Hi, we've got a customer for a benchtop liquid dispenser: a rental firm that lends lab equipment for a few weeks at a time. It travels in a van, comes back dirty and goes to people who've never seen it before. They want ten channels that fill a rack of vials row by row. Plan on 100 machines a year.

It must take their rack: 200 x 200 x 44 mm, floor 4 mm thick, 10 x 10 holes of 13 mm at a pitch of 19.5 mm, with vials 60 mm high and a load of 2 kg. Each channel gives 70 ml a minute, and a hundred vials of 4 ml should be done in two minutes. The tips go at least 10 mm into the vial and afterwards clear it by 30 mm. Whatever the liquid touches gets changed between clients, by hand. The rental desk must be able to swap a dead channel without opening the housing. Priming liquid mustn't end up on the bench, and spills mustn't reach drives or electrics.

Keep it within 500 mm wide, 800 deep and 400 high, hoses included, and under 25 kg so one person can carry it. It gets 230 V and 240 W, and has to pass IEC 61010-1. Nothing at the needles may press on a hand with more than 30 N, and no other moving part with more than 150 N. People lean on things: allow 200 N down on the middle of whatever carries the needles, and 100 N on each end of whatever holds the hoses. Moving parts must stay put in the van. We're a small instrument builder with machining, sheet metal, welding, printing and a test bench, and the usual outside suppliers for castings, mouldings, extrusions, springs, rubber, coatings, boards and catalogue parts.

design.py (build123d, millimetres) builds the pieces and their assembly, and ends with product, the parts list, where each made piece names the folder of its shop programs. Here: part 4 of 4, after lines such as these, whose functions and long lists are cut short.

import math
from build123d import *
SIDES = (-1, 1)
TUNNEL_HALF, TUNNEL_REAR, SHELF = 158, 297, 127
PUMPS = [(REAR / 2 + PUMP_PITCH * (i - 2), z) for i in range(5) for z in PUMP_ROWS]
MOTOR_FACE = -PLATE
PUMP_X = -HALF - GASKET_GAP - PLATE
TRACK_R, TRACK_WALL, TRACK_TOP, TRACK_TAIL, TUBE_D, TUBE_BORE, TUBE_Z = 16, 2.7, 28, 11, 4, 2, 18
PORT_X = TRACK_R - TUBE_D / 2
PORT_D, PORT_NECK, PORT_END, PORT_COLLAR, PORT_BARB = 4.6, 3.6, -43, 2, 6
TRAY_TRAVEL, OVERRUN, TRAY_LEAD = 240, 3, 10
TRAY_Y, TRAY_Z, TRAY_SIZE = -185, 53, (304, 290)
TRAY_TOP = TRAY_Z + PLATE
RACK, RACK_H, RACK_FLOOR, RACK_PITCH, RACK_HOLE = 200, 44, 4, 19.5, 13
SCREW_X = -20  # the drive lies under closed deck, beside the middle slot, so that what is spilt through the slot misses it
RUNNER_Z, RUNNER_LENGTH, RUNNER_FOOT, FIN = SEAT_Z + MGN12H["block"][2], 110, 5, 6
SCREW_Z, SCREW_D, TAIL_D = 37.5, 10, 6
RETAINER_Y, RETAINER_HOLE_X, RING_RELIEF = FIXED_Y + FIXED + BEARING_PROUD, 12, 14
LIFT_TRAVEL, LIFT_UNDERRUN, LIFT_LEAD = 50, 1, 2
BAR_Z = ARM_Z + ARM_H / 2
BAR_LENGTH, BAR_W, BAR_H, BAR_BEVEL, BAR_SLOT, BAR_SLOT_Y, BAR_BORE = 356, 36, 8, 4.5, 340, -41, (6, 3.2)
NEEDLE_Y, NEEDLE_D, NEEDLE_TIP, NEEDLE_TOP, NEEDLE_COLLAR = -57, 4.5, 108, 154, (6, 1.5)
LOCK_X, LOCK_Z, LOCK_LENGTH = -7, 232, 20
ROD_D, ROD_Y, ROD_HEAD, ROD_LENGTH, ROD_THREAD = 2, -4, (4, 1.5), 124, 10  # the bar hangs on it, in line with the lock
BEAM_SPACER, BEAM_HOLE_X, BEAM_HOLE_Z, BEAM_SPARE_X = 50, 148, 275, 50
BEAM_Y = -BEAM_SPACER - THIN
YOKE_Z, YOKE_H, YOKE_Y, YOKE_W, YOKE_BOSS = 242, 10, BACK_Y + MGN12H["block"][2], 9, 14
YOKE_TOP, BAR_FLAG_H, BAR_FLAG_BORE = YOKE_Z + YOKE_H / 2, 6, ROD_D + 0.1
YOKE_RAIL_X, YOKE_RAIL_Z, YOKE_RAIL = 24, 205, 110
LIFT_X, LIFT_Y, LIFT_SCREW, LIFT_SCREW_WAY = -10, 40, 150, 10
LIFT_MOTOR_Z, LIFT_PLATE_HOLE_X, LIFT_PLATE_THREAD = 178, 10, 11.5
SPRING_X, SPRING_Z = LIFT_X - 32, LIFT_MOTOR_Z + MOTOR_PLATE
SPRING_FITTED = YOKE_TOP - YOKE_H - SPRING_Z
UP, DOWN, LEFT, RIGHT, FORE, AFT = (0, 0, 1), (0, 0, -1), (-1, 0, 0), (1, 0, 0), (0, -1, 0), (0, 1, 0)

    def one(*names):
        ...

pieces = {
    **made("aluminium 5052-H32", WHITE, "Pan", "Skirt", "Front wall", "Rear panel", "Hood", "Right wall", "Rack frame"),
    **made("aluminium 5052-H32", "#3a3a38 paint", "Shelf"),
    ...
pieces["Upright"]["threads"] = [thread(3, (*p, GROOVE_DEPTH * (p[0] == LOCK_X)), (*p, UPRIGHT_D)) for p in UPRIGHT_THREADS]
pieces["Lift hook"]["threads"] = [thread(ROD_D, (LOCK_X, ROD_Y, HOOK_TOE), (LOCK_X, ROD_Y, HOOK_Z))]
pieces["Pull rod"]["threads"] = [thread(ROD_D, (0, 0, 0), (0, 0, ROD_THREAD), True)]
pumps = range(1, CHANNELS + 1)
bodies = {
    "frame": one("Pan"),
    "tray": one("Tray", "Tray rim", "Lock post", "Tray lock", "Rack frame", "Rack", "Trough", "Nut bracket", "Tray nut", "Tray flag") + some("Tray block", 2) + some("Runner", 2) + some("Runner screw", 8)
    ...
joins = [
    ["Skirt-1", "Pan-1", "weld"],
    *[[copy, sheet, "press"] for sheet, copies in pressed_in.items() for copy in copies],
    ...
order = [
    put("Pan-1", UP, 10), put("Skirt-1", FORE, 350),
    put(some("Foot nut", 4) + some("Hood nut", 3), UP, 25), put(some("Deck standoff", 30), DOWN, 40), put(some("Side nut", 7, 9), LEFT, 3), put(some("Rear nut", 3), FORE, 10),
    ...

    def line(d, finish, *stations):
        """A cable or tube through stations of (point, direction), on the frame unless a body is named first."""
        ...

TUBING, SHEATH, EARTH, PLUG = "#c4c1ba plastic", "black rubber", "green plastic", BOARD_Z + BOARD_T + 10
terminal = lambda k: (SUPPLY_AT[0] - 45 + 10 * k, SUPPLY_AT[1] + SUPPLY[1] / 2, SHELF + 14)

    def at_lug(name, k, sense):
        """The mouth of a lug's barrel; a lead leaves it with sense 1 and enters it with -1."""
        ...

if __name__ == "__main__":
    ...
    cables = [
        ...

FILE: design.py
        line(2.5, EARTH, at_lug("hood", 1, 1), ((165, 240, 320), FORE), ((165, 70, 315), FORE), at_lug("front", 0, -1)),
        line(2.5, EARTH, at_lug("shelf", 1, 1), ((-72, 308, 132), (-0.4, -0.2, 0.9)), (terminal(2), FORE)),
        line(2.5, "black plastic", (terminal(2.3), AFT), ((terminal(3.2)[0], 292, SHELF + 14), RIGHT), (terminal(4), FORE)),
    ]

    stroke = LIFT_UNDERRUN + LIFT_TRAVEL + OVERRUN
    row = lambda k: NEEDLE_Y - TRAY_Y - RACK_PITCH * (4.5 - k)  # the tray's travel to row k
    port = lambda side: [PUMP_X - TUBE_Z, PUMPS[0][0] + side * PORT_X, PUMPS[0][1] + PORT_END - PORT_BARB + 1]
    dose = lambda turns: {f"pump {n}": -360 * turns for n in pumps}
    product = {
        "name": "MT2000 ten-channel liquid dispenser",
        "yearly": 100,
        "pieces": pieces,
        "bodies": bodies,
        "joins": joins,
        "joints": [  # the slides work between 0 and their travel; the rest is overrun to the stops
            {"name": "tray", "type": "slide", "on": "frame", "moves": "tray", "at": [0, TRAY_Y, RUNNER_Z], "axis": AFT, "range": [-OVERRUN, TRAY_TRAVEL + OVERRUN]},
            {"name": "tray screw", "type": "hinge", "on": "frame", "moves": "tray screw", "at": [SCREW_X, RETAINER_Y, SCREW_Z], "axis": AFT},
            {"name": "lift", "type": "slide", "on": "frame", "moves": "lift nut", "at": [LIFT_X, LIFT_Y, YOKE_TOP], "axis": UP, "range": [-LIFT_UNDERRUN, LIFT_TRAVEL + OVERRUN]},
            {"name": "yoke", "type": "slide", "on": "lift nut", "moves": "yoke", "at": [YOKE_RAIL_X, YOKE_Y, YOKE_Z], "axis": UP, "range": [-stroke, 0], "after": {"lift": LIFT_TRAVEL + OVERRUN}},
            {"name": "bar", "type": "slide", "on": "yoke", "moves": "needle bar", "at": [LOCK_X, ROD_Y, YOKE_Z], "axis": UP, "range": [0, LIFT_TRAVEL + OVERRUN], "holds_by": "hand"},
            {"name": "lift screw", "type": "hinge", "on": "frame", "moves": "lift screw", "at": [LIFT_X, LIFT_Y, LIFT_MOTOR_Z], "axis": UP},
            *[{"name": f"pump {n}", "type": "hinge", "on": "frame", "moves": f"rotor {n}", "at": [PUMP_X - MOTOR_FACE, *PUMPS[n - 1]], "axis": LEFT} for n in pumps],
        ],
        "couples": [
            {"follows": "tray screw", "drive": "tray", "ratio": -360 / TRAY_LEAD, "between": one("Tray lead screw", "Tray nut"), "unit": True},
            {"follows": "lift screw", "drive": "lift", "ratio": -360 / LIFT_LEAD, "between": one("Lift lead screw", "Lift nut"), "unit": True},
        ],
        "stops": [
            {"joint": "tray", "at": -OVERRUN, "between": ["Nut bracket-1", "Stop rubber-1"]},
            {"joint": "tray", "at": TRAY_TRAVEL + OVERRUN, "between": ["Nut bracket-1", "Stop rubber-2"]},
            {"joint": "lift", "at": -LIFT_UNDERRUN, "between": ["Yoke-1", "Back plate-1"]},
            {"joint": "lift", "at": LIFT_TRAVEL + OVERRUN, "between": ["Nut plate-1", "Stop washer-1"]},
            {"joint": "yoke", "at": -stroke, "between": ["Yoke-1", "Back plate-1"]},
            {"joint": "yoke", "at": 0, "between": ["Yoke-1", "Nut plate-1"]},
            {"joint": "bar", "at": 0, "between": ["Bar flag-1", "Yoke-1"]},
            {"joint": "bar", "at": LIFT_TRAVEL + OVERRUN, "between": ["Lift hook-1", "Upright-1"]},
        ],
        "springs": [{"copy": "Lift spring-1", "from": ["frame", [SPRING_X, LIFT_Y, SPRING_Z]], "to": ["yoke", [SPRING_X, LIFT_Y, SPRING_Z + SPRING_FITTED]]}],
        "drives": [  # at the currents set, running and at rest: tray 0.04 and 0.068 N m through a screw that passes on 60%, lift 0.045 and 0.085 through one that passes on 45%
            {"joint": "tray", "by": ["Motor-11", "Motor shaft-11"], "rated": 15, "peak": 26, "speed": 100},
            {"joint": "lift", "by": one("Lift motor", "Lift lead screw"), "rated": 60, "peak": 120, "speed": 15},
            *[{"joint": f"pump {n}", "by": [f"Motor-{n}", f"Motor shaft-{n}"], "rated": 0.28, "peak": 0.45, "speed": 1920} for n in pumps],
        ],
        "tools": [{"on": "Tray-1", "at": [0, TRAY_Y, TRAY_TOP], "payload_kg": 2}, {"on": "Needle bar-1", "at": [0, NEEDLE_Y, NEEDLE_TIP], "payload_kg": 0.2}],
        "carries": [{"on": ["Tray-1"], "newtons": 20}],
        "cables": cables,
        "order": order,
        "show": [
            {"move": {"lift": LIFT_TRAVEL}, "seconds": 0.7},
            {"move": {"tray": row(0)}, "seconds": 0.5},
            {"move": {"lift": 0}, "seconds": 0.7},
            {"move": dose(2), "seconds": 0.6, "steady": True},
            {"move": {"lift": 20}, "seconds": 0.3},
            {"move": {"tray": row(9)}, "seconds": 1.2},
            {"move": {"lift": 0}, "seconds": 0.3},
            {"move": dose(4), "seconds": 0.6, "steady": True},
            {"move": {"lift": LIFT_TRAVEL}, "seconds": 0.6},
            {"move": {"tray": 0}, "seconds": 1.2},
        ],
        "spec": {
            "grams": 18000,
            "volts": 230, "watts": 240,  # the supply's rating; it gives 195 W with all twelve motors running
            "mates": [["Pump plate-1", "NEMA 17"]],
            "loads": [*[{"on": "Beam-1", "newtons": 100, "way": DOWN, "at": [s * BEAM_HOLE_X, BEAM_Y, BEAM_HOLE_Z]} for s in SIDES],  # a hand that leans on them
                      {"on": "Needle bar-1", "newtons": 200, "way": DOWN, "at": [0, BAR_SLOT_Y + 10, BAR_Z + BAR_H]}],
            # A turn of a rotor moves about 0.23 ml: 74 ml a minute at 320 rpm, against 0.1 bar in the longest line and its needle.
            "flows": [{"of": "water", "bar": 1, "in": port(1), "out": port(-1), "bore": 1.5}],
        },
    }
